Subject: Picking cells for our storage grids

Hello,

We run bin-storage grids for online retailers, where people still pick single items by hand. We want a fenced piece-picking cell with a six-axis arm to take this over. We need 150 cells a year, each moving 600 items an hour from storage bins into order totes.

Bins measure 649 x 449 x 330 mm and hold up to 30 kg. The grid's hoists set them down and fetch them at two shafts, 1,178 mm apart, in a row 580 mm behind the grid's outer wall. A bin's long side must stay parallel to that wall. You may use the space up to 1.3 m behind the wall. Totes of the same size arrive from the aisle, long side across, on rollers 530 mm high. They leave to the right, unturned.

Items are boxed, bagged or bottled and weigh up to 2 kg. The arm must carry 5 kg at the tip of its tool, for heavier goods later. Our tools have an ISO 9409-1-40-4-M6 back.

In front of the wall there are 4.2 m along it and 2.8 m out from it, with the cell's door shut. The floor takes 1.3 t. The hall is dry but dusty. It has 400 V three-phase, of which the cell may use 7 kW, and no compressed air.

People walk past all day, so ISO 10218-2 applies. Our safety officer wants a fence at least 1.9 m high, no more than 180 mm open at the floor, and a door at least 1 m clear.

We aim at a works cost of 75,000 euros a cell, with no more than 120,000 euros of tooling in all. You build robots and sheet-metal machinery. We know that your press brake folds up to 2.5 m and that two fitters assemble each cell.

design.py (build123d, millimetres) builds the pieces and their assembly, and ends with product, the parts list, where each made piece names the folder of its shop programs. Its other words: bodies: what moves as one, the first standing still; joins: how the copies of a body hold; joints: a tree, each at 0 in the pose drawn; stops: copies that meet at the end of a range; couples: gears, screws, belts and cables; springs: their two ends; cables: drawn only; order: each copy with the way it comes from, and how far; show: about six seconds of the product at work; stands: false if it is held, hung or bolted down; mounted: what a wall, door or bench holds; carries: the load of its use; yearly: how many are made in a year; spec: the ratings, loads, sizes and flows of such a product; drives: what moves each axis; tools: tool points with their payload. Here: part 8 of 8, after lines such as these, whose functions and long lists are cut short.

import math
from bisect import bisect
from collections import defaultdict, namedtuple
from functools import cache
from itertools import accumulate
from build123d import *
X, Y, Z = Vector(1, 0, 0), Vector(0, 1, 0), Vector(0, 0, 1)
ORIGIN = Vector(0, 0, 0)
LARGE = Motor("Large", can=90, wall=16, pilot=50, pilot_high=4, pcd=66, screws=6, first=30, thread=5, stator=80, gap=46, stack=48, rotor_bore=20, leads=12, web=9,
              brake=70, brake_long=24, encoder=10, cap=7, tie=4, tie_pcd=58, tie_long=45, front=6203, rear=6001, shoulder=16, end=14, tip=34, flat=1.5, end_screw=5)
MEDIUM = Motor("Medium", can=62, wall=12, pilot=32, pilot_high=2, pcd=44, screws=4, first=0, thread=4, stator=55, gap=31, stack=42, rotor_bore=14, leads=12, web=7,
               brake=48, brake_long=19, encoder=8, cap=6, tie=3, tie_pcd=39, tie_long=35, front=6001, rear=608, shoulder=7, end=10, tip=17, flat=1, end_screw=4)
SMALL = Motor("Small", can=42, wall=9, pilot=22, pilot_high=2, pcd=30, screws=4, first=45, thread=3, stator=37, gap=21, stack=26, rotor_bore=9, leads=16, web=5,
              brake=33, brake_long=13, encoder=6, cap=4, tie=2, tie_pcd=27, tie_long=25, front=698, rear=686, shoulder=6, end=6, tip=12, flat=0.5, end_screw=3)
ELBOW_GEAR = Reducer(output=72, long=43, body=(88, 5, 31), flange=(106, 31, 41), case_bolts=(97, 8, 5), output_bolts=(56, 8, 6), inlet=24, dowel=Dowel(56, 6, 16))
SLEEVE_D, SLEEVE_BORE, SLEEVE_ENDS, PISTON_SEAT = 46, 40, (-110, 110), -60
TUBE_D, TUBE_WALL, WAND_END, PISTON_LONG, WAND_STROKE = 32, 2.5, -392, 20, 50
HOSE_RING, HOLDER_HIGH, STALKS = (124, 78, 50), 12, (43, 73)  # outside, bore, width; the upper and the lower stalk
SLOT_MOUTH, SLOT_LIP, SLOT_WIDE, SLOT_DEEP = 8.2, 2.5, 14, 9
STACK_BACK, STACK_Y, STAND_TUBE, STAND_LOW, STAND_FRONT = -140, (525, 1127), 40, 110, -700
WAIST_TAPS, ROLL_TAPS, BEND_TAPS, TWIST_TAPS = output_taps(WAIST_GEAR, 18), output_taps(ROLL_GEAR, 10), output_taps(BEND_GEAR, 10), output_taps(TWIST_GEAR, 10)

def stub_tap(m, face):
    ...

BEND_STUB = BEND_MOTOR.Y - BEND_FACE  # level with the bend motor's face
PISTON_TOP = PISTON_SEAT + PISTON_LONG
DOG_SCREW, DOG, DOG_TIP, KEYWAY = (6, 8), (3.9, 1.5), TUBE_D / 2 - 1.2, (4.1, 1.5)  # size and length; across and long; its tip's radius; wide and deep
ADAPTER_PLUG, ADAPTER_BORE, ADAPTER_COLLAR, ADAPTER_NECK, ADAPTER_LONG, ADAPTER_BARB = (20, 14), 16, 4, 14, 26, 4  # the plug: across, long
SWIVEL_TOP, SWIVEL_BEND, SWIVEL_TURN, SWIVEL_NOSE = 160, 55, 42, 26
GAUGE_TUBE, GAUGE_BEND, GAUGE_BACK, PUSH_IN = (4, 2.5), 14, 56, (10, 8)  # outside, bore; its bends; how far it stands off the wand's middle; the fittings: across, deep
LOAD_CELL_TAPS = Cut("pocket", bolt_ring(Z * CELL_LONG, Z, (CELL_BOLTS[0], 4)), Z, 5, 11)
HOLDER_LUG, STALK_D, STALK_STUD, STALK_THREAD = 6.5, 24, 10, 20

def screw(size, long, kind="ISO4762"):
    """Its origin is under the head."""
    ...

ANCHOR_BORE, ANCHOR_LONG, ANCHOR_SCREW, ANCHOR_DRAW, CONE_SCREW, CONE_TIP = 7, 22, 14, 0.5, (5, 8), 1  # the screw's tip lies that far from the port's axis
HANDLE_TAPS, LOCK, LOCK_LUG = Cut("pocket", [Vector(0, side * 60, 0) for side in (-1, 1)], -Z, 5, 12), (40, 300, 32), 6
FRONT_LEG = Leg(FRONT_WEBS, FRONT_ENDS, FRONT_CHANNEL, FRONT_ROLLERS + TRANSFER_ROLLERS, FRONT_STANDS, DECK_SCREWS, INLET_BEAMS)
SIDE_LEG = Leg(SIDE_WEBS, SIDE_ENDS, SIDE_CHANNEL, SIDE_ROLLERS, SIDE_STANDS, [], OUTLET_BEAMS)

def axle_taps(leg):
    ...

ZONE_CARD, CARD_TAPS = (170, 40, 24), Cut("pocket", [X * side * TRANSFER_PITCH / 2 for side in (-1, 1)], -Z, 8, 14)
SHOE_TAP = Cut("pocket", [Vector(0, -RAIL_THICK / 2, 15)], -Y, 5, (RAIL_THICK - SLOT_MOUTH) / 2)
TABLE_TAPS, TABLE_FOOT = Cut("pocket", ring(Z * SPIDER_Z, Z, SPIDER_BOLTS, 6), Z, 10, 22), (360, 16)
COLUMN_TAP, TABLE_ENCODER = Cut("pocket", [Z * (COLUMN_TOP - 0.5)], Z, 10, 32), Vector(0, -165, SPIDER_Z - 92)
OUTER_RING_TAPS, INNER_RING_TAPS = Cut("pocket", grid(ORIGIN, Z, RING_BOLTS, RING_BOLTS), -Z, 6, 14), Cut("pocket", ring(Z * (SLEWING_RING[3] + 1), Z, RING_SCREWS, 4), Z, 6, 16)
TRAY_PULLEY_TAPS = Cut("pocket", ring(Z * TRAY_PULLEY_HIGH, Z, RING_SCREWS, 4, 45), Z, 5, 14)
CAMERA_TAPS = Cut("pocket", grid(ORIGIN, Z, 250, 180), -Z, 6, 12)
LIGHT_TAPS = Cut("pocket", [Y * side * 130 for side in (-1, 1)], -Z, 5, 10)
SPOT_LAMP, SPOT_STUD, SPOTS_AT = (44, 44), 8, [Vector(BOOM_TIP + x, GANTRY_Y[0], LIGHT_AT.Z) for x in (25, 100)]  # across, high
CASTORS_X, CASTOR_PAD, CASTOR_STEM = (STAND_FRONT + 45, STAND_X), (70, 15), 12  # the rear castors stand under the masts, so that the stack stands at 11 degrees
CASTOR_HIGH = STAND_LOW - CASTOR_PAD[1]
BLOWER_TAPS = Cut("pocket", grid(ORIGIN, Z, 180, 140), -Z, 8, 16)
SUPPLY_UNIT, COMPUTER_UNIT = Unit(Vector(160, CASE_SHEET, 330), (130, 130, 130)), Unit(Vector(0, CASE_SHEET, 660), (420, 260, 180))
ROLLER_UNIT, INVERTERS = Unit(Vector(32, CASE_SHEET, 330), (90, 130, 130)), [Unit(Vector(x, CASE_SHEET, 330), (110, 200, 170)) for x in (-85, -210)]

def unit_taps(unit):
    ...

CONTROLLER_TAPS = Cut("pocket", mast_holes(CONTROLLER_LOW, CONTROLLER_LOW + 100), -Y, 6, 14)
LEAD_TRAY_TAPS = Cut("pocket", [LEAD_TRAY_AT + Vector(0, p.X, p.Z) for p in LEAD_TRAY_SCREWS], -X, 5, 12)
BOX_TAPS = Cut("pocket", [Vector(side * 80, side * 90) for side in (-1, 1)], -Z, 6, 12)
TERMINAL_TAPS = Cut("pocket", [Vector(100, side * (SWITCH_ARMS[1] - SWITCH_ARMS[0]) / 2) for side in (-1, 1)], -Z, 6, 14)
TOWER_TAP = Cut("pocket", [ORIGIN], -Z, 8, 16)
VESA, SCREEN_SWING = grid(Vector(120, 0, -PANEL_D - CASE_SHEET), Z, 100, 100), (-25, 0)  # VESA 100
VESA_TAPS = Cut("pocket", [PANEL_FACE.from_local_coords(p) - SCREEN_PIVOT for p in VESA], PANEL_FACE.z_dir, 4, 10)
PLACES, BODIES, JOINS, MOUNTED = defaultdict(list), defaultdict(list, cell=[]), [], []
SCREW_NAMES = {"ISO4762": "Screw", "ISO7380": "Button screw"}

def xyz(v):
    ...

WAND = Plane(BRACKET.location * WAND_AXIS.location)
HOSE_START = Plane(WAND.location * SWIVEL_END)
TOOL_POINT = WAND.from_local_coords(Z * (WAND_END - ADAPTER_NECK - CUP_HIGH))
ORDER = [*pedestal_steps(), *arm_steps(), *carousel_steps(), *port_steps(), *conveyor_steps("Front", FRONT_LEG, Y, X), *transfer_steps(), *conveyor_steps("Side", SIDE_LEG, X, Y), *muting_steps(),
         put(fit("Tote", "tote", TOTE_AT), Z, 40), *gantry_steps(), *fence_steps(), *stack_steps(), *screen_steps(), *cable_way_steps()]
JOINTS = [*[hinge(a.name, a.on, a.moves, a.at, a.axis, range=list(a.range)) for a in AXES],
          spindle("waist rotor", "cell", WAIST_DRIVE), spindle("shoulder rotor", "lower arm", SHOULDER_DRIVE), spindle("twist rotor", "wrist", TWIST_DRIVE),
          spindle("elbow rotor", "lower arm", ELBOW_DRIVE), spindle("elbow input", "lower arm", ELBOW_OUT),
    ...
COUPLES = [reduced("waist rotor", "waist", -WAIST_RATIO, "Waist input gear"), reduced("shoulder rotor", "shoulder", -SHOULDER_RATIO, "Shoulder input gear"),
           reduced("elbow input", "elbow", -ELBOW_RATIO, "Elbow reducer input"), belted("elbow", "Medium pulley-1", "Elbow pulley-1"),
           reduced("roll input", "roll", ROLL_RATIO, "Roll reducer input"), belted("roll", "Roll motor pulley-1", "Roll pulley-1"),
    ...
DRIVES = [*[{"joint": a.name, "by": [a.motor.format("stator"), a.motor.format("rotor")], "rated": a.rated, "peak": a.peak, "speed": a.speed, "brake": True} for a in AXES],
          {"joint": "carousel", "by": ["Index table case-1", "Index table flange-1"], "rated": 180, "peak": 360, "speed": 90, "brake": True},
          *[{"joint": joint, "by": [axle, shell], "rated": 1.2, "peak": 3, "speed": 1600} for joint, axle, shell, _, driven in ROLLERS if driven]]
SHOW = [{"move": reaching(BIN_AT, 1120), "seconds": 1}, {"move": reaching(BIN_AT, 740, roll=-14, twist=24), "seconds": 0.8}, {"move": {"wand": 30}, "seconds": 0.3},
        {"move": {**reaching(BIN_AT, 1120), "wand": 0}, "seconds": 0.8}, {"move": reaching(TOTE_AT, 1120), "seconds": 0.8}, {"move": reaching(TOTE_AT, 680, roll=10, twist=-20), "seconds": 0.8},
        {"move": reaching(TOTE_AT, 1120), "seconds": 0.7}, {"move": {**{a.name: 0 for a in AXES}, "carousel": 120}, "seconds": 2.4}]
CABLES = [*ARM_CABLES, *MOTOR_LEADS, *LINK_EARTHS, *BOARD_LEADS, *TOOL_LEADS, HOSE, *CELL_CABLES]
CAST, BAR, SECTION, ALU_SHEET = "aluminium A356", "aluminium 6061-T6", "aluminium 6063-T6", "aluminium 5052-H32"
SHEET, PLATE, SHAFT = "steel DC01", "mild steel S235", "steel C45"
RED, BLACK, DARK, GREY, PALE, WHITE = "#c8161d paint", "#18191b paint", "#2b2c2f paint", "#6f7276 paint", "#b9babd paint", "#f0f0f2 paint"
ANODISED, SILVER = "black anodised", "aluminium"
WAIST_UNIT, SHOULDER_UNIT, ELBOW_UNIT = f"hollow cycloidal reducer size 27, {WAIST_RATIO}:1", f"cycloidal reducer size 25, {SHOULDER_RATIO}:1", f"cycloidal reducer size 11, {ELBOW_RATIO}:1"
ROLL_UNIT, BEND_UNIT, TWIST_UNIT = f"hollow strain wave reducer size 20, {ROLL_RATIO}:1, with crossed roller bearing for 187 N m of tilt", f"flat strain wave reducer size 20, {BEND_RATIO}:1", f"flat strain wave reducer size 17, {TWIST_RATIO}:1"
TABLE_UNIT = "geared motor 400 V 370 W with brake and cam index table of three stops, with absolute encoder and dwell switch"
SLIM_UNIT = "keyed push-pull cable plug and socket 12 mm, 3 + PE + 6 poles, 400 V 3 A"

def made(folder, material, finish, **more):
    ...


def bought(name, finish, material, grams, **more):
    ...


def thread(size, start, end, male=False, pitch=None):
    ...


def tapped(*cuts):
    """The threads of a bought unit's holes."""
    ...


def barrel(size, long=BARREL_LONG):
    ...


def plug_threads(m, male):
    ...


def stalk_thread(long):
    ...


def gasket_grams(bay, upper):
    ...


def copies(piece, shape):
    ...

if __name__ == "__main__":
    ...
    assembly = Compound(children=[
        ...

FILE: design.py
        *copies("Button screw M4x20", screw(4, 20, "ISO7380")),  # Button screw M4x20
        *copies("Button screw M5x10", screw(5, 10, "ISO7380")),  # Button screw M5x10
        *copies("Button screw M5x12", screw(5, 12, "ISO7380")),  # Button screw M5x12
        *copies("Button screw M5x16", screw(5, 16, "ISO7380")),  # Button screw M5x16
        *copies("Button screw M6x12", screw(6, 12, "ISO7380")),  # Button screw M6x12
    ])

product = {
    "name": "Piece-picking cell with a six-axis arm",
    "yearly": 150,
    "pieces": {
        "Base": made("base", "cast iron", RED),
        "Swing": made("swing", CAST, RED),
        "Lower arm": made("lower_arm", CAST, RED),
        "Elbow housing": made("elbow_housing", CAST, RED),
        "Forearm": made("forearm", CAST, RED),
        "Wrist body": made("wrist_body", CAST, RED),
        "Extender": made("extender", BAR, RED),
        "Swing cover": made("swing_cover", "PC-ABS", RED),
        "Elbow cover": made("elbow_cover", "PC-ABS", RED),
        "Wrist cover": made("wrist_cover", "PC-ABS", RED),
        "Elbow cap": made("elbow_cap", "PA12", RED),
        "Connector box": made("connector_box", "PA12", RED),
        "Swing lid": made("swing_lid", SHEET, RED),
        "Base hatch": made("base_hatch", SHEET, BLACK),
        "Connector plate": made("connector_plate", PLATE, BLACK),
        "Base board": made("base_board", "FR4", "green plastic"),
        "Shoulder trunnion": made("shoulder_trunnion", SHAFT, "steel"),
        "Elbow trunnion": made("elbow_trunnion", SHAFT, "steel"),
        "Wrist trunnion": made("wrist_trunnion", SHAFT, "steel"),
        "Drive tube": made("drive_tube", SHAFT, "steel"),
        "Tool flange": made("tool_flange", SHAFT, "steel"),
        "Cable sleeve": made("cable_sleeve", "stainless steel 304", "stainless steel"),
        "Wrist nose": made("wrist_nose", BAR, RED),
        "Roll plate": made("roll_plate", BAR, "aluminium"),
        "Tension ring": made("tension_ring", SHEET, "zinc steel"),
        "Belt guard": made("belt_guard", "PA12", "white plastic"),
        "Clip bar": made("clip_bar", "PA12", "white plastic"),
        "Elbow motor plate": made("elbow_motor_plate", PLATE, "zinc steel"),
        "Bend motor plate": made("bend_motor_plate", PLATE, "zinc steel"),
        "Large motor housing": made("large_motor_housing", BAR, ANODISED),
        "Large motor shield": made("large_motor_shield", BAR, "aluminium"),
        "Large motor shaft": made("large_motor_shaft", SHAFT, "steel"),
        "Large motor cap": made("large_motor_cap", BAR, ANODISED),
        "Large bearing spring": bought("wave spring for bearing 6001, 1.5 free", "steel", "spring steel", 0.6),
        "Large lead bush": bought("grommet sleeve 7 x 6, cut to length", "black rubber", "silicone", 0.1),
        "Large stator": bought("frameless servo motor 325 V 1000 W, 3.2 N m, 9.6 N m peak", "copper", "steel", 950),
        "Large rotor": bought("frameless servo motor 325 V 1000 W, 3.2 N m, 9.6 N m peak", "steel", "steel", 330),
        "Large brake": bought("spring-applied brake 24 V 4 N m", "blackened steel", "steel", 480),
        "Large brake disc": bought("spring-applied brake 24 V 4 N m", "steel", "steel", 70),
        "Large encoder": bought("absolute multi-turn encoder 70 mm, 5 V", "aluminium", "aluminium", 95),
        "Large encoder disc": bought("absolute multi-turn encoder 70 mm, 5 V", "aluminium", "aluminium", 12),
        "Large motor socket": bought("keyed hybrid socket M17, 3 + PE + 6 poles, 630 V 14 A", "nickel", "brass", 6, threads=plug_threads(LARGE, False)),
        "Large motor plug": bought("keyed hybrid plug M17, 3 + PE + 6 poles, 630 V 14 A", "nickel", "zinc", 28, threads=plug_threads(LARGE, True)),
        "Large angled plug": bought("keyed angled hybrid plug M17, 3 + PE + 6 poles, 630 V 14 A", "nickel", "zinc", 30, threads=plug_threads(LARGE, True)),
        "Medium motor housing": made("medium_motor_housing", BAR, ANODISED),
        "Medium motor shield": made("medium_motor_shield", BAR, "aluminium"),
        "Medium motor shaft": made("medium_motor_shaft", SHAFT, "steel"),
        "Medium motor cap": made("medium_motor_cap", BAR, ANODISED),
        "Medium bearing spring": bought("wave spring for bearing 608, 1.5 free", "steel", "spring steel", 0.3),
        "Medium lead bush": bought("grommet sleeve 6 x 5, cut to length", "black rubber", "silicone", 0.1),
        "Medium stator": bought("frameless servo motor 325 V 400 W, 1.27 N m, 3.8 N m peak", "copper", "steel", 400),
        "Medium rotor": bought("frameless servo motor 325 V 400 W, 1.27 N m, 3.8 N m peak", "steel", "steel", 130),
        "Medium brake": bought("spring-applied brake 24 V 1.5 N m", "blackened steel", "steel", 180),
        "Medium brake disc": bought("spring-applied brake 24 V 1.5 N m", "steel", "steel", 25),
        "Medium encoder": bought("absolute multi-turn encoder 48 mm, 5 V", "aluminium", "aluminium", 38),
        "Medium encoder disc": bought("absolute multi-turn encoder 48 mm, 5 V", "aluminium", "aluminium", 5),
        "Medium motor socket": bought("keyed hybrid socket M15, 3 + PE + 6 poles, 630 V 8 A", "nickel", "brass", 4, threads=plug_threads(MEDIUM, False)),
        "Medium motor plug": bought("keyed angled hybrid plug M15, 3 + PE + 6 poles, 630 V 8 A", "nickel", "zinc", 22, threads=plug_threads(MEDIUM, True)),
        "Small motor housing": made("small_motor_housing", BAR, ANODISED),
        "Small motor shield": made("small_motor_shield", BAR, "aluminium"),
        "Small motor shaft": made("small_motor_shaft", SHAFT, "steel"),
        "Small motor cap": made("small_motor_cap", BAR, ANODISED),
        "Small bearing spring": bought("wave spring for bearing 686, 1.5 free", "steel", "spring steel", 0.1),
        "Small lead bush": bought("grommet sleeve 5 x 4, cut to length", "black rubber", "silicone", 0.1),
        "Small stator": bought("frameless servo motor 325 V 150 W, 0.4 N m, 1.2 N m peak", "copper", "steel", 110),
        "Small rotor": bought("frameless servo motor 325 V 150 W, 0.4 N m, 1.2 N m peak", "steel", "steel", 33),
        "Small brake": bought("spring-applied brake 24 V 0.4 N m", "blackened steel", "steel", 55),
        "Small brake disc": bought("spring-applied brake 24 V 0.4 N m", "steel", "steel", 8),
        "Small encoder": bought("absolute multi-turn encoder 33 mm, 5 V", "aluminium", "aluminium", 14),
        "Small encoder disc": bought("absolute multi-turn encoder 33 mm, 5 V", "aluminium", "aluminium", 2),
        "Small lead gland": bought("grommet sleeve 6 x 4, cut to length", "black rubber", "silicone", 0.1),
        "Wrist lead plug": bought(SLIM_UNIT, "nickel", "brass", 15),
        "Wrist lead socket": bought(SLIM_UNIT, "nickel", "brass", 15),
        "Waist reducer case": bought(WAIST_UNIT, "blackened steel", "steel", 4550),
        "Waist reducer output": bought(WAIST_UNIT, "steel", "steel", 4100, threads=tapped(WAIST_TAPS)),
        "Shoulder reducer case": bought(SHOULDER_UNIT, "blackened steel", "steel", 1500),
        "Shoulder reducer output": bought(SHOULDER_UNIT, "steel", "steel", 2250),
        "Elbow reducer case": bought(ELBOW_UNIT, "blackened steel", "steel", 900),
        "Elbow reducer output": bought(ELBOW_UNIT, "steel", "steel", 1200),
        "Roll reducer case": bought(ROLL_UNIT, "blackened steel", "steel", 550),
        "Roll reducer output": bought(ROLL_UNIT, "steel", "steel", 330, threads=tapped(ROLL_TAPS)),
        "Bend reducer case": bought(BEND_UNIT, "blackened steel", "steel", 290),
        "Bend reducer output": bought(BEND_UNIT, "steel", "steel", 270, threads=tapped(BEND_TAPS)),
        "Twist reducer case": bought(TWIST_UNIT, "blackened steel", "steel", 240),
        "Twist reducer output": bought(TWIST_UNIT, "steel", "steel", 150, threads=tapped(TWIST_TAPS)),
        "Waist input gear": bought(WAIST_UNIT, "steel", "steel", 80),
        "Shoulder input gear": bought(SHOULDER_UNIT, "steel", "steel", 80),
        "Elbow reducer input": bought(ELBOW_UNIT, "steel", "steel", 150, threads=tapped(stub_tap(MEDIUM, ELBOW_GEAR.long))),
        "Roll reducer input": bought(ROLL_UNIT, "steel", "steel", 60),
        "Bend reducer input": bought(BEND_UNIT, "steel", "steel", 90, threads=tapped(stub_tap(SMALL, BEND_STUB))),
        "Twist reducer input": bought(TWIST_UNIT, "steel", "steel", 70),
        "Medium pulley": bought("timing pulley HTD 3M, 40 teeth, with flanges", "aluminium", "aluminium", 35),
        "Roll motor pulley": bought("timing pulley HTD 3M, 32 teeth, with flanges", "aluminium", "aluminium", 21),
        "Small pulley": bought("timing pulley HTD 3M, 30 teeth, with flanges", "aluminium", "aluminium", 13),
        "Elbow pulley": bought("timing pulley HTD 3M, 40 teeth, without flanges", "aluminium", "aluminium", 33),
        "Bend pulley": bought("timing pulley HTD 3M, 30 teeth, without flanges", "aluminium", "aluminium", 12),
        "Roll pulley": bought("timing pulley HTD 3M, 40 teeth, bore 25, without flanges", "aluminium", "aluminium", 18),
        "Elbow belt": bought("timing belt HTD 510-3M-9", "black rubber", "rubber CR", 11),
        "Roll belt": bought("timing belt HTD 219-3M-9", "black rubber", "rubber CR", 5),
        "Bend belt": bought("timing belt HTD 450-3M-6", "black rubber", "rubber CR", 7),
        "Bearing 686 outer ring": {"bought": "BEARING 686"},
        "Bearing 686 inner ring": {"bought": "BEARING 686"},
        "Bearing 698 outer ring": {"bought": "BEARING 698"},
        "Bearing 698 inner ring": {"bought": "BEARING 698"},
        "Bearing 608 outer ring": {"bought": "BEARING 608"},
        "Bearing 608 inner ring": {"bought": "BEARING 608"},
        "Bearing 6001 outer ring": {"bought": "BEARING 6001"},
        "Bearing 6001 inner ring": {"bought": "BEARING 6001"},
        "Bearing 6203 outer ring": {"bought": "BEARING 6203"},
        "Bearing 6203 inner ring": {"bought": "BEARING 6203"},
        "Bearing 6704 outer ring": bought("shielded ball bearing 6704, 20 x 27 x 4", "steel", "steel", 3.5),
        "Bearing 6704 inner ring": bought("shielded ball bearing 6704, 20 x 27 x 4", "steel", "steel", 2.3),
        "Bearing 6805 outer ring": {"bought": "BEARING 6805"},
        "Bearing 6805 inner ring": {"bought": "BEARING 6805"},
        "Bearing 6806 outer ring": bought("sealed ball bearing 6806, 30 x 42 x 7", "steel", "steel", 16),
        "Bearing 6806 inner ring": bought("sealed ball bearing 6806, 30 x 42 x 7", "steel", "steel", 10),
        "Bearing 6808 outer ring": bought("sealed ball bearing 6808, 40 x 52 x 7", "steel", "steel", 21),
        "Bearing 6808 inner ring": bought("sealed ball bearing 6808, 40 x 52 x 7", "steel", "steel", 13),
        "Bearing 6816 outer ring": bought("sealed ball bearing 6816, 80 x 100 x 10", "steel", "steel", 95),
        "Bearing 6816 inner ring": bought("sealed ball bearing 6816, 80 x 100 x 10", "steel", "steel", 55),
        "Shaft seal": bought("radial shaft seal 17 x 32 x 5", "black rubber", "rubber NBR", 5),
        "Roll seal": bought("radial shaft seal 82 x 90 x 3.5", "black rubber", "rubber NBR", 6),
        "Waist seal": bought("axial lip seal 178", "black rubber", "rubber NBR", 22),
        "O-ring 36": {"bought": "ORING 36x1.5", "material": "rubber NBR"},
        "O-ring 50": {"bought": "ORING 50x1.5", "material": "rubber NBR"},
        "Harness clamp": bought("harness clamp with rubber comb, for seven cables", "black plastic", "PA6", 11),
        "Cable tie": bought("cable tie 3.6 x 100", "black plastic", "PA6", 0.3, flexible=True),
        "Power socket": bought("keyed motor power socket M40, 28 poles, 600 V 16 A", "nickel", "zinc", 190, threads=barrel(40)),
        "Signal socket": bought("keyed signal socket M20, 19 poles", "nickel", "zinc", 50, threads=barrel(20)),
        "Release button": bought("brake release push button 16 mm, 24 V 5 A", "black plastic", "ABS", 14, threads=barrel(16)),
        "Tool socket": bought("keyed panel socket M12, 8 poles", "nickel", "brass", 12, threads=barrel(12, 10)),
        "Lock nut M12": bought("panel lock nut M12 x 1", "nickel", "brass", 4, threads=[thread(12, ORIGIN, Z * 4, pitch=1)]),
        "Lock nut M16": bought("panel lock nut M16 x 1", "nickel", "brass", 6, threads=[thread(16, ORIGIN, Z * 4, pitch=1)]),
        "Lock nut M20": bought("panel lock nut M20 x 1", "nickel", "brass", 8, threads=[thread(20, ORIGIN, Z * 4, pitch=1)]),
        "Lock nut M22": bought("panel lock nut M22 x 1", "nickel", "brass", 4, threads=[thread(22, ORIGIN, Z * 4, pitch=1)]),
        "Lock nut M40": bought("panel lock nut M40 x 1", "nickel", "brass", 22, threads=[thread(40, ORIGIN, Z * 4, pitch=1)]),
        "Standoff": {"bought": "STANDOFF M3x8"},
        "Flange dowel": {"bought": "ISO2338 6x10"},

        **{piece: {"bought": piece.replace("Dowel", "ISO2338")} for piece in PLACES if piece.startswith("Dowel ")},
        "Dowel 4x12": bought("stepped locating pin, shank 4 m6 x 6, head 3.9 x 6", "steel", "steel", 1.1),
        "Dog screw": bought("set screw with dog point ISO 4028 M6 x 8", "blackened steel", "steel", 1, threads=[thread(DOG_SCREW[0], Z * DOG[1], Z * DOG_SCREW[1], male=True)]),
        "Earth stud": {"bought": "STUD M6x16"},
        "Earth lug": bought("ring terminal M6 for 4 mm2, with serrated face", "tin", "copper", 3),
        "Earth tag M3": bought("ring terminal M3 for 1 mm2, with serrated face", "tin", "copper", 0.4),
        "Earth tag M4": bought("ring terminal M4 for 1.5 mm2, with serrated face", "tin", "copper", 0.5),
        "Nut M6": {"bought": "ISO7040 M6"},
        "Nut M8": {"bought": "ISO7040 M8"},
        "Washer M16": {"bought": "ISO7089 M16"},
        "Washer M12": {"bought": "ISO7089 M12"},
        "Washer M8": {"bought": "ISO7089 M8"},
        "Upper holder base": bought("swivelling hose holder, stalk 43", "black plastic", "aluminium", 70),
        "Upper holder stalk": bought("swivelling hose holder, stalk 43", "black plastic", "aluminium", 60, threads=[stalk_thread(STALKS[0])]),
        "Lower holder base": bought("swivelling hose holder, stalk 73", "black plastic", "aluminium", 70),
        "Lower holder stalk": bought("swivelling hose holder, stalk 73", "black plastic", "aluminium", 95, threads=[stalk_thread(STALKS[1])]),
        "Hose ring": bought("hose guide ring 78", "#7b7d80 plastic", "PA6", 190, threads=[thread(STALK_STUD, -Z, Z * (STALK_THREAD + 0.5))]),
        "Tool bracket": made("tool_bracket", BAR, ANODISED),
        "Wand clamp": made("wand_clamp", BAR, ANODISED),
        "Wand sleeve": made("wand_sleeve", BAR, ANODISED),
        "Wand tube": made("wand_tube", BAR, ANODISED),
        "Stop collar": made("stop_collar", BAR, ANODISED),
        "Cup coupling": made("cup_coupling", BAR, ANODISED),
        "Coupling magnet": bought("neodymium ring magnet 32 x 22 x 5, 100 N", "nickel", "steel", 16),
        "Cup adapter": made("cup_adapter", SHAFT, "blackened steel"),
        "Wand piston": made("wand_piston", "brass C360", "brass"),
        "Wand spring": made("wand_spring", "stainless steel 304", "stainless steel"),
        "Wand bush": made("wand_bush", "phosphor bronze", "bronze"),
        "Piston magnet": bought("bonded neodymium ring magnet 39 x 32 x 4", "blackened steel", "steel", 9),
        "Suction cup": bought("bellows suction cup 60", "#1f45c8 rubber", "silicone", 24),
        "Hose swivel": bought("vacuum swivel elbow 46 with clamp socket and push-in gauge port", ANODISED, "aluminium", 240),
        "Hose clip": bought("worm-drive hose clip 40-60", "zinc steel", "steel", 22),
        "Load cell": bought("load cell 200 N, 24 V, ISO 9409-1-40-4-M6", ANODISED, "aluminium", 210, threads=tapped(LOAD_CELL_TAPS)),
        "Vacuum sensor": bought("vacuum sensor with push-in port and tool junction box 24 V", "black plastic", "ABS", 85),
        "Gauge tube": bought("polyurethane tube 4 x 2.5, cut to length", "black rubber", "TPU", 2, tube=GAUGE_TUBE[0]),
        "Stroke sensor": bought("magnetic position sensor 24 V, 100 mm", "black plastic", "ABS", 45),
        "Pedestal foot": made("pedestal_foot", PLATE, BLACK),
        "Pedestal leg": made("pedestal_leg", PLATE, BLACK),
        "Pedestal rail": made("pedestal_rail", PLATE, BLACK),
        "Pedestal top": made("pedestal_top", PLATE, BLACK),
        "Riser flange": made("riser_flange", PLATE, BLACK),
        "Riser tube": made("riser_tube", PLATE, BLACK),
        "Riser top": made("riser_top", PLATE, BLACK),
        "Leg plate": made("leg_plate", PLATE, BLACK),
        "Conveyor leg": made("conveyor_leg", PLATE, BLACK),
        "Front tie": made("front_tie", PLATE, BLACK),
        "Side tie": made("side_tie", PLATE, BLACK),
        "Front channel": made("front_channel", PLATE, BLACK),
        "Side channel": made("side_channel", PLATE, BLACK),
        "Pedestal panel": made("pedestal_panel", SHEET, "#5a5e5d paint"),
        "Cable cleat": bought("cable cleat for two cables", "black plastic", "PA6", 50),
        "Door duct": bought("floor cable duct 62 x 40 with fixing lugs, cut to length", "aluminium", "aluminium", 720),
        "Port duct": bought("floor cable duct 62 x 40 with fixing lugs, cut to length", "aluminium", "aluminium", 1850),
        "Transfer deck": made("transfer_deck", "stainless steel 304", "stainless steel"),
        "Front roller axle": bought("conveyor roller 50 x 700 with belt head", "steel", "steel", 850, threads=tapped(*axle_taps(FRONT_LEG))),
        "Front roller shell": bought("conveyor roller 50 x 700 with belt head", "zinc steel", "steel", 1350),
        "Front motor roller axle": bought("motor roller 50 x 700, 24 V 35 W", "steel", "steel", 2300, threads=tapped(*axle_taps(FRONT_LEG))),
        "Front motor roller shell": bought("motor roller 50 x 700, 24 V 35 W", "zinc steel", "steel", 1350),
        "Side roller axle": bought("conveyor roller 50 x 596 with belt head", "steel", "steel", 720, threads=tapped(*axle_taps(SIDE_LEG))),
        "Side roller shell": bought("conveyor roller 50 x 596 with belt head", "zinc steel", "steel", 1150),
        "Side motor roller axle": bought("motor roller 50 x 596, 24 V 35 W", "steel", "steel", 1960, threads=tapped(*axle_taps(SIDE_LEG))),
        "Side motor roller shell": bought("motor roller 50 x 596, 24 V 35 W", "zinc steel", "steel", 1150),
        "Left transfer roller axle": bought("motor roller with left-hand transfer wheels, 24 V 35 W", "steel", "steel", 1500, threads=tapped(*axle_taps(FRONT_LEG))),
        "Left transfer roller shell": bought("motor roller with left-hand transfer wheels, 24 V 35 W", "light grey plastic", "steel", 1600),
        "Right transfer roller axle": bought("motor roller with right-hand transfer wheels, 24 V 35 W", "steel", "steel", 1500, threads=tapped(*axle_taps(FRONT_LEG))),
        "Right transfer roller shell": bought("motor roller with right-hand transfer wheels, 24 V 35 W", "light grey plastic", "steel", 1600),
        "Roller belt 120": bought("ribbed belt PJ 376", "black rubber", "rubber CR", 7),
        "Roller belt 90": bought("ribbed belt PJ 314", "black rubber", "rubber CR", 6),
        "Zone card": bought("zone control card 24 V for four motor rollers and a sensor", "black plastic", "ABS", 280, threads=tapped(CARD_TAPS)),
        "Photo eye": bought("diffuse photoelectric sensor 24 V", "light grey plastic", "ABS", 40),
        "Muting sensor": bought("polarised retro-reflective muting sensor 24 V", "light grey plastic", "ABS", 25),
        "Muting reflector": bought("reflector post for a muting sensor", "light grey plastic", "ABS", 18),
        "Tote": bought("storage bin 649 x 449 x 330", "#74777b plastic", "HDPE", 4400, prop=True),
        "Bin": bought("storage bin 649 x 449 x 330", "#74777b plastic", "HDPE", 4400, prop=True),
        "Port side": made("port_side", SHEET, RED),
        "Port front": made("port_front", SHEET, RED),
        "Port ledge": made("port_ledge", SHEET, PALE),
        "Port door": made("port_door", SHEET, RED),
        "Port top": made("port_top", SHEET, PALE),
        "Port bezel": made("port_bezel", SHEET, DARK),
        "Port apron": made("port_apron", SHEET, DARK),
        "Port lid": made("port_lid", SHEET, WHITE),
        "Port filler": made("port_filler", SHEET, RED),
        "Kick plate": made("kick_plate", ALU_SHEET, SILVER),
        "Fence skirt": made("fence_skirt", "PC", "clear"),
        "Skirt shoe": bought("clamping shoe for 8 mm sheet", "aluminium", "aluminium", 70, threads=tapped(SHOE_TAP)),
        "Spider": made("spider", PLATE, GREY),
        "Carousel arm": made("carousel_arm", PLATE, GREY),
        "Bin tray": made("bin_tray", PLATE, GREY),
        "Tray stop": made("tray_stop", PLATE, GREY),
        "Tray boss": made("tray_boss", PLATE, GREY),
        "Arm pad": made("arm_pad", PLATE, GREY),
        "Slewing outer ring": bought("ball bearing slewing ring 50 x 130 x 21", "steel", "steel", 1000, threads=tapped(OUTER_RING_TAPS)),
        "Slewing inner ring": bought("ball bearing slewing ring 50 x 130 x 21", "steel", "steel", 600, threads=tapped(INNER_RING_TAPS)),
        "Tray pulley": bought("timing pulley HTD 8M, 40 teeth, 86 wide, without flanges", "aluminium", "aluminium", 1330, threads=tapped(TRAY_PULLEY_TAPS)),
        "Centre pulley": bought("timing pulley HTD 8M, 40 teeth, with flanges", "aluminium", "aluminium", 540),
        "Tray belt": bought("timing belt HTD 1680-8M-20", "black rubber", "rubber CR", 185),
        "Wide washer": bought("wide washer ISO 7093 M10", "zinc steel", "steel", 12),
        "Port bearer": made("port_bearer", PLATE, PALE),
        "Cross bearer": made("cross_bearer", PLATE, PALE),
        "Index table case": bought(TABLE_UNIT, GREY, "cast iron", 54000, threads=tapped(COLUMN_TAP)),
        "Index table flange": bought(TABLE_UNIT, "steel", "steel", 6000, threads=tapped(TABLE_TAPS)),
        "Rack rail": made("rack_rail", SECTION, SILVER),
        "Rack post": made("rack_post", SECTION, SILVER),
        "Rack foot": made("rack_foot", PLATE, "zinc steel"),
        "Gantry upright": made("gantry_upright", SECTION, SILVER),
        "Gantry boom": made("gantry_boom", SECTION, SILVER),
        "Gantry rung": made("gantry_rung", SECTION, SILVER),
        "Gantry brace": made("gantry_brace", SECTION, SILVER),
        "Latch post": made("latch_post", SECTION, SILVER),
        "Hinge post": made("hinge_post", SECTION, SILVER),
        "Line post": made("line_post", SECTION, SILVER),
        "Corner post": made("corner_post", SECTION, SILVER),
        "Hinge stile": made("hinge_stile", SECTION, SILVER),
        "Latch stile": made("latch_stile", SECTION, SILVER),
        "Cup rack": made("cup_rack", PLATE, BLACK),
        "Cup nest": made("cup_nest", ALU_SHEET, BLACK),
        "Brace strap": made("brace_strap", ALU_SHEET, SILVER),
        "Camera plate": made("camera_plate", ALU_SHEET, SILVER),
        "Light bracket": made("light_bracket", ALU_SHEET, WHITE),
        "Gantry foot": made("gantry_foot", PLATE, GREY),
        "Camera": bought("3D colour camera with projector, 24 V 60 W", "#4a4c50 paint", "aluminium", 2600, threads=tapped(CAMERA_TAPS)),
        "Light bar": bought("LED bar light 24 V 18 W", "white plastic", "aluminium", 650, threads=tapped(LIGHT_TAPS)),
        "Spot lamp": bought("LED spot lamp 24 V 3 W with M6 stud", "white plastic", "aluminium", 90, threads=[thread(6, ORIGIN, Z * SPOT_STUD, male=True)]),
        "Slot connector M6": bought("T-slot anchor connector for an M6 screw port, tightened from the side", "zinc steel", "steel", 10),
        "Slot connector M8": bought("T-slot central connector screw M8 with hexagon socket", "zinc steel", "steel", 10, threads=[thread(8, ORIGIN, -Z * 16, male=True)]),
        "Cone screw": bought("set screw with cone point ISO 4027 M5 x 8", "zinc steel", "steel", 0.7, threads=[thread(CONE_SCREW[0], Z * 2, Z * CONE_SCREW[1], male=True)]),
        "Slot nut": bought("T-slot nut M6", "zinc steel", "steel", 10, threads=[thread(6, -Z * SLOT_LIP, -Z * 8)]),
        "Post foot": made("post_foot", CAST, "#d4d5d7 paint"),
        "Post cap": bought("end cap for a 60 x 60 profile", "light grey plastic", "PA6", 18),
        "Door rail": made("door_rail", SECTION, SILVER),
        "Door pane": made("door_pane", "PC", "clear"),
        "Door pane gasket": bought("glazing channel for 5 mm, cut from the roll", "black rubber", "rubber EPDM", gasket_grams("Door", True)),
        "Door panel": made("door_panel", SHEET, WHITE),
        "Door panel gasket": bought("glazing channel for 1.5 mm, cut from the roll", "light grey rubber", "rubber EPDM", gasket_grams("Door", False)),
        "Inlet rail": made("inlet_rail", SECTION, SILVER),
        "Inlet pane": made("inlet_pane", "PC", "clear"),
        "Inlet pane gasket": bought("glazing channel for 5 mm, cut from the roll", "black rubber", "rubber EPDM", gasket_grams("Inlet", True)),
        "Corner rail": made("corner_rail", SECTION, SILVER),
        "Corner pane": made("corner_pane", "PC", "clear"),
        "Corner pane gasket": bought("glazing channel for 5 mm, cut from the roll", "black rubber", "rubber EPDM", gasket_grams("Corner", True)),
        "Corner panel": made("corner_panel", SHEET, WHITE),
        "Corner panel gasket": bought("glazing channel for 1.5 mm, cut from the roll", "light grey rubber", "rubber EPDM", gasket_grams("Corner", False)),
        "Short rail": made("short_rail", SECTION, SILVER),
        "Short pane": made("short_pane", "PC", "clear"),
        "Short pane gasket": bought("glazing channel for 5 mm, cut from the roll", "black rubber", "rubber EPDM", gasket_grams("Short", True)),
        "Short panel": made("short_panel", SHEET, WHITE),
        "Short panel gasket": bought("glazing channel for 1.5 mm, cut from the roll", "light grey rubber", "rubber EPDM", gasket_grams("Short", False)),
        "Outlet rail": made("outlet_rail", SECTION, SILVER),
        "Outlet pane": made("outlet_pane", "PC", "clear"),
        "Outlet pane gasket": bought("glazing channel for 5 mm, cut from the roll", "black rubber", "rubber EPDM", gasket_grams("Outlet", True)),
        "End rail": made("end_rail", SECTION, SILVER),
        "End pane": made("end_pane", "PC", "clear"),
        "End pane gasket": bought("glazing channel for 5 mm, cut from the roll", "black rubber", "rubber EPDM", gasket_grams("End", True)),
        "End panel": made("end_panel", SHEET, WHITE),
        "End panel gasket": bought("glazing channel for 1.5 mm, cut from the roll", "light grey rubber", "rubber EPDM", gasket_grams("End", False)),
        "Port rail": made("port_rail", SECTION, SILVER),
        "Port pane": made("port_pane", "PC", "clear"),
        "Port pane gasket": bought("glazing channel for 5 mm, cut from the roll", "black rubber", "rubber EPDM", gasket_grams("Port", True)),
        "Long rail": made("long_rail", SECTION, SILVER),
        "Long pane": made("long_pane", "PC", "clear"),
        "Long pane gasket": bought("glazing channel for 5 mm, cut from the roll", "black rubber", "rubber EPDM", gasket_grams("Long", True)),
        "Long panel": made("long_panel", SHEET, WHITE),
        "Long panel gasket": bought("glazing channel for 1.5 mm, cut from the roll", "light grey rubber", "rubber EPDM", gasket_grams("Long", False)),
        "Post leaf": bought("door hinge for slotted profiles", "dark grey paint", "zinc", 110),
        "Door leaf": bought("door hinge for slotted profiles", "dark grey paint", "zinc", 70),
        "Door handle": bought("guard door handle with coded armature", "aluminium", "aluminium", 320, threads=tapped(HANDLE_TAPS)),
        "Guard lock": bought("magnetic guard lock 24 V, 1000 N, with request buttons", "aluminium", "aluminium", 750),
        "Escape button": bought("escape release push button 24 V, two break contacts", "grey plastic", "ABS", 70),
        "Curtain sender": bought("safety light curtain sender 24 V, with blanking and partial muting", "aluminium", "aluminium", 300),
        "Curtain receiver": bought("safety light curtain receiver 24 V, with blanking and partial muting", "aluminium", "aluminium", 300),
        "Stand skid": made("stand_skid", PLATE, GREY),
        "Stand mast": made("stand_mast", PLATE, GREY),
        "Stand tie": made("stand_tie", PLATE, GREY),
        "Stand stay": made("stand_stay", PLATE, GREY),
        "Switch arm": made("switch_arm", PLATE, GREY),
        "Switch plate": made("switch_plate", PLATE, GREY),
        "Blower case": made("blower_case", SHEET, BLACK),
        "Blower wall": made("blower_wall", SHEET, BLACK),
        "Wall liner": bought("sound-deadening board 10 thick, cut to size", "dark grey plastic", "PVC", 2400),
        "Blower hood": made("blower_hood", SHEET, BLACK),
        "Cabinet case": made("cabinet_case", SHEET, BLACK),
        "Cabinet wall": made("cabinet_wall", SHEET, BLACK),
        "Cabinet door": made("cabinet_door", SHEET, BLACK),
        "Castor pad": made("castor_pad", PLATE, GREY),
        "Tube cap": bought("ribbed end plug for tube 40 x 40", "black plastic", "LDPE", 9),
        "Castor": bought("levelling castor with M12 stem, 250 kg", "light grey paint", "aluminium", 750, threads=[thread(CASTOR_STEM, Z * CASTOR_HIGH, Z * (STAND_LOW - 1), male=True)]),
        "Clinch nut": {"bought": "CLINCH M6"},
        "Mast washer": bought("heavy washer DIN 7349 M6", "zinc steel", "steel", 4.6),
        "Blower": bought("side-channel blower 400 V 2.2 kW with filter, 24 V release valve and silencer", "aluminium", "aluminium", 34000, threads=tapped(BLOWER_TAPS)),
        "Controller": bought("six-axis robot controller 230 V 3 kVA with safety module", "#75787c paint", "steel", 46000, threads=tapped(CONTROLLER_TAPS) + tapped(LEAD_TRAY_TAPS)),
        "Lead tray": made("lead_tray", SHEET, BLACK),
        "Switch box": bought("enclosed main isolator 400 V 32 A with 16 A branch fuses, earth terminals and glands", WHITE, "steel", 5200, threads=tapped(BOX_TAPS)),
        "Switch dial": bought("enclosed main isolator 400 V 32 A with 16 A branch fuses, earth terminals and glands", "yellow plastic", "ABS", 40),
        "Switch handle": bought("enclosed main isolator 400 V 32 A with 16 A branch fuses, earth terminals and glands", "red plastic", "ABS", 50),
        "Supply box": bought("service outlet box 230 V 16 A with RCD", "grey plastic", "ABS", 2300, threads=tapped(BOX_TAPS)),
        "Terminal box": bought("terminal box for the cell wiring, 24 V, with network switch, safety terminals, fuses and glands", WHITE, "steel", 5500, threads=tapped(TERMINAL_TAPS)),
        "Tower stem": bought("signal tower 70 mm, 24 V 5 W", "dark grey plastic", "aluminium", 330, threads=tapped(TOWER_TAP)),
        "Tower green tier": bought("signal tower 70 mm, 24 V 5 W", "#1e9e3e plastic", "PC", 70),
        "Tower yellow tier": bought("signal tower 70 mm, 24 V 5 W", "#e8c21a plastic", "PC", 70),
        "Tower red tier": bought("signal tower 70 mm, 24 V 5 W", "#d01818 plastic", "PC", 70),
        "Tower buzzer": bought("signal tower 70 mm, 24 V 5 W", "#d9dadc plastic", "PC", 70),
        "Roll grommet": bought("slit oval rubber grommet 14 x 26", "black rubber", "rubber EPDM", 3),
        "Small grommet": bought("rubber grommet 24", "black rubber", "rubber EPDM", 1),
        "Large grommet": bought("cable entry plate 80 with strain relief for eleven cables", "black rubber", "rubber EPDM", 60),
        "Hose grommet": bought("rubber grommet 56", "black rubber", "rubber EPDM", 3),
        "Filter fan": bought("filter fan 24 V 8 W, 100 m3/h, for a cut-out of 125 x 125", "dark grey plastic", "ABS", 450),
        "Power supply": bought("power supply 400 V to 24 V 20 A with fused outputs and earth terminals", "aluminium", "aluminium", 1600, threads=tapped(unit_taps(SUPPLY_UNIT))),
        "Roller supply": bought("power supply 400 V to 24 V 40 A, 60 A for 4 s, with safety contactor", "aluminium", "aluminium", 1700, threads=tapped(unit_taps(ROLLER_UNIT))),
        "Inverter": bought("frequency inverter 400 V 2.2 kW with safe torque off and brake output", "grey plastic", "ABS", 1800, threads=tapped(unit_taps(INVERTERS[0]))),
        "Cell computer": bought("industrial computer 24 V 150 W with network ports, and safety and plain inputs and outputs", "#55585c paint", "aluminium", 7500, threads=tapped(unit_taps(COMPUTER_UNIT))),
        "Panel front": made("panel_front", SHEET, BLACK),
        "Panel back": made("panel_back", SHEET, BLACK),
        "Panel spine": made("panel_spine", ALU_SHEET, "aluminium"),
        "Screen frame": bought("touch panel 21.5 inch, 24 V 40 W", "#3a3b3e plastic", "aluminium", 4300),
        "Screen glass": bought("touch panel 21.5 inch, 24 V 40 W", "#35527d plastic", "glass", 680),
        "Keypad": bought("keypad 24 V with two key pairs", "#b3141b plastic", "ABS", 260),
        "Key pair": bought("keypad 24 V with two key pairs", "black plastic", "ABS", 15),
        "Stop button": bought("emergency stop button 22 mm, two break contacts 24 V 6 A", "yellow plastic", "ABS", 55, threads=barrel(22, 30)),
        "Stop knob": bought("emergency stop button 22 mm, two break contacts 24 V 6 A", "red plastic", "ABS", 15),
        "Green button": bought("lit push button 22 mm, 24 V", "#14633a plastic", "ABS", 35, threads=barrel(22, 30)),
        "Screen pivot": bought("friction pivot with VESA 100 plate", "light grey paint", "aluminium", 420),
        "Screen arm": bought("friction pivot with VESA 100 plate", "light grey paint", "aluminium", 900, threads=tapped(VESA_TAPS)),
        "Sheet screw 9.5": {"bought": "TAPPING 4.2x9.5"},
        **{piece: {"bought": piece.replace(name, standard)} for standard, name in SCREW_NAMES.items() for piece in PLACES if piece.startswith(name + " M")},
        "Screw M12x30": {"bought": "ISO4762 M12x30", "finish": "zinc steel"},
        "Screw M16x45": {"bought": "ISO4762 M16x45", "finish": "zinc steel"},
    },
    "bodies": dict(BODIES),
    "joins": JOINS,
    "joints": JOINTS,
    "stops": [{"joint": "wand", "at": 0, "between": ["Wand piston-1", "Wand sleeve-1"]}, {"joint": "wand", "at": WAND_STROKE, "between": ["Stop collar-1", "Wand sleeve-1"]},
              {"joint": "door", "at": 0, "between": ["Door handle-1", "Guard lock-1"]},
              *[{"joint": "screen", "at": end, "between": ["Screen arm-1", "Screen pivot-1"]} for end in SCREEN_SWING]],
    "couples": COUPLES,
    "springs": [{"copy": "Wand spring-1", "from": ["flange", xyz(WAND.from_local_coords(Z * SLEEVE_ENDS[1]))], "to": ["wand", xyz(WAND.from_local_coords(Z * PISTON_TOP))]}],
    "drives": DRIVES,
    "tools": [{"on": "Suction cup-1", "at": xyz(TOOL_POINT), "payload_kg": 5}],  # the arm's 7 kg, less the wand
    "carries": [{"on": ["Bin tray-1"], "newtons": 340}],  # a bin with 30 kg in it
    # Rails. 400 V three-phase with neutral and earth, 32 A: from the building through the isolator and its 16 A branch fuses to the controller (230 V, 13 A), the outlet and the cabinet.
    #   325 V, 40 A peak: the controller's link, from which its six servo amplifiers feed the arm through the M40 socket (16 A a pole).
    #   24 V, 4 A: from the controller through the M20 socket to the base board, for the brakes (1.9 A), and to the tool. 5 V, 0.6 A: the same way, for the encoders.
    #   24 V, 20 A: from the cabinet's supply, fused by branch, to the computer (6 A), the two fans (0.7 A) and through the trunk to the terminal box (7 A).
    #   24 V, 40 A: from the rollers' own supply through its safety contactor and the terminal box, in 6 mm2, to the zone cards: eight motor rollers, 12 A running, 36 A starting.
    # Earth. Every mains cable has an earth core. Each sheet of the two cases, the stand and the arm's base have a stud of their own. Each motor's earth core ends on a tag
    #   in its bare shield, and a tag beside each harness clamp earths swing, lower arm and forearm; elbow and wrist are bolted to their motors on bare faces.
    # Arm. One bundle to each motor's plug carries its phases, its earth, its brake and its encoder: waist and shoulder 1000 W, 14 A peak, 1 mm2, 7 across;
    #   elbow and roll 400 W, 7 A peak, 0.5 mm2, 6 across; bend and twist 150 W, 3 A peak, 0.25 mm2, 4.5 across, plugged in the forearm. Behind the M40 socket the encoders' and the tool's signals
    #   leave the harness for the M20 socket, and the brakes' and the encoders' supply for the base board, which has the brakes' six outputs, the release button and the encoders' battery.
    #   The seventh cable feeds the connector box, and through it the junction box with its vacuum sensor, the load cell and the stroke sensor.
    # Cell. Inverter 1 drives the blower (2.2 kW, 4.6 A); inverter 2 the index table and its brake (370 W, 1.1 A). The terminal box feeds the camera (2.5 A), the light and its two spot lamps (1 A),
    #   the screen with its keypad, and the buttons.
    # Signals. The network trunk joins the computer to the switch in the terminal box, and so to camera, light, screen, tower and zone cards; the link cable joins it to the controller.
    #   A lead from the computer to each inverter carries run, speed and safe torque off; one works the blower's release valve (0.5 A); one reads the table's encoder and dwell switch.
    #   The arm enters the bin only while the table dwells and the camera sees the bin.
    # Stop. Both stop buttons, the guard lock and both light curtains report in two channels through the safety trunk to the computer's safety inputs. Any of them drops
    #   the controller's contactors and the brakes through the link cable, the inverters' torque, and the contactor of the rollers' 24 V.
    # The cell's cables are drawn to the mouth of their socket or gland; their plugs and the ties along their way are left out
    "cables": CABLES,
    "order": ORDER,
    "show": SHOW,
    "stands": False,
    "mounted": MOUNTED,  # held by floor anchors, which are set on site and left out
    "spec": {"grams": 1000000,
             "volts": 400, "watts": 7000,
             "flows": [{"of": "air", "bar": 0.3, "in": xyz(TOOL_POINT + WAND.z_dir * 3), "out": xyz(HOSE_START.offset(SWIVEL_NOSE - 3).origin), "bore": ADAPTER_BORE - 1}]},
}
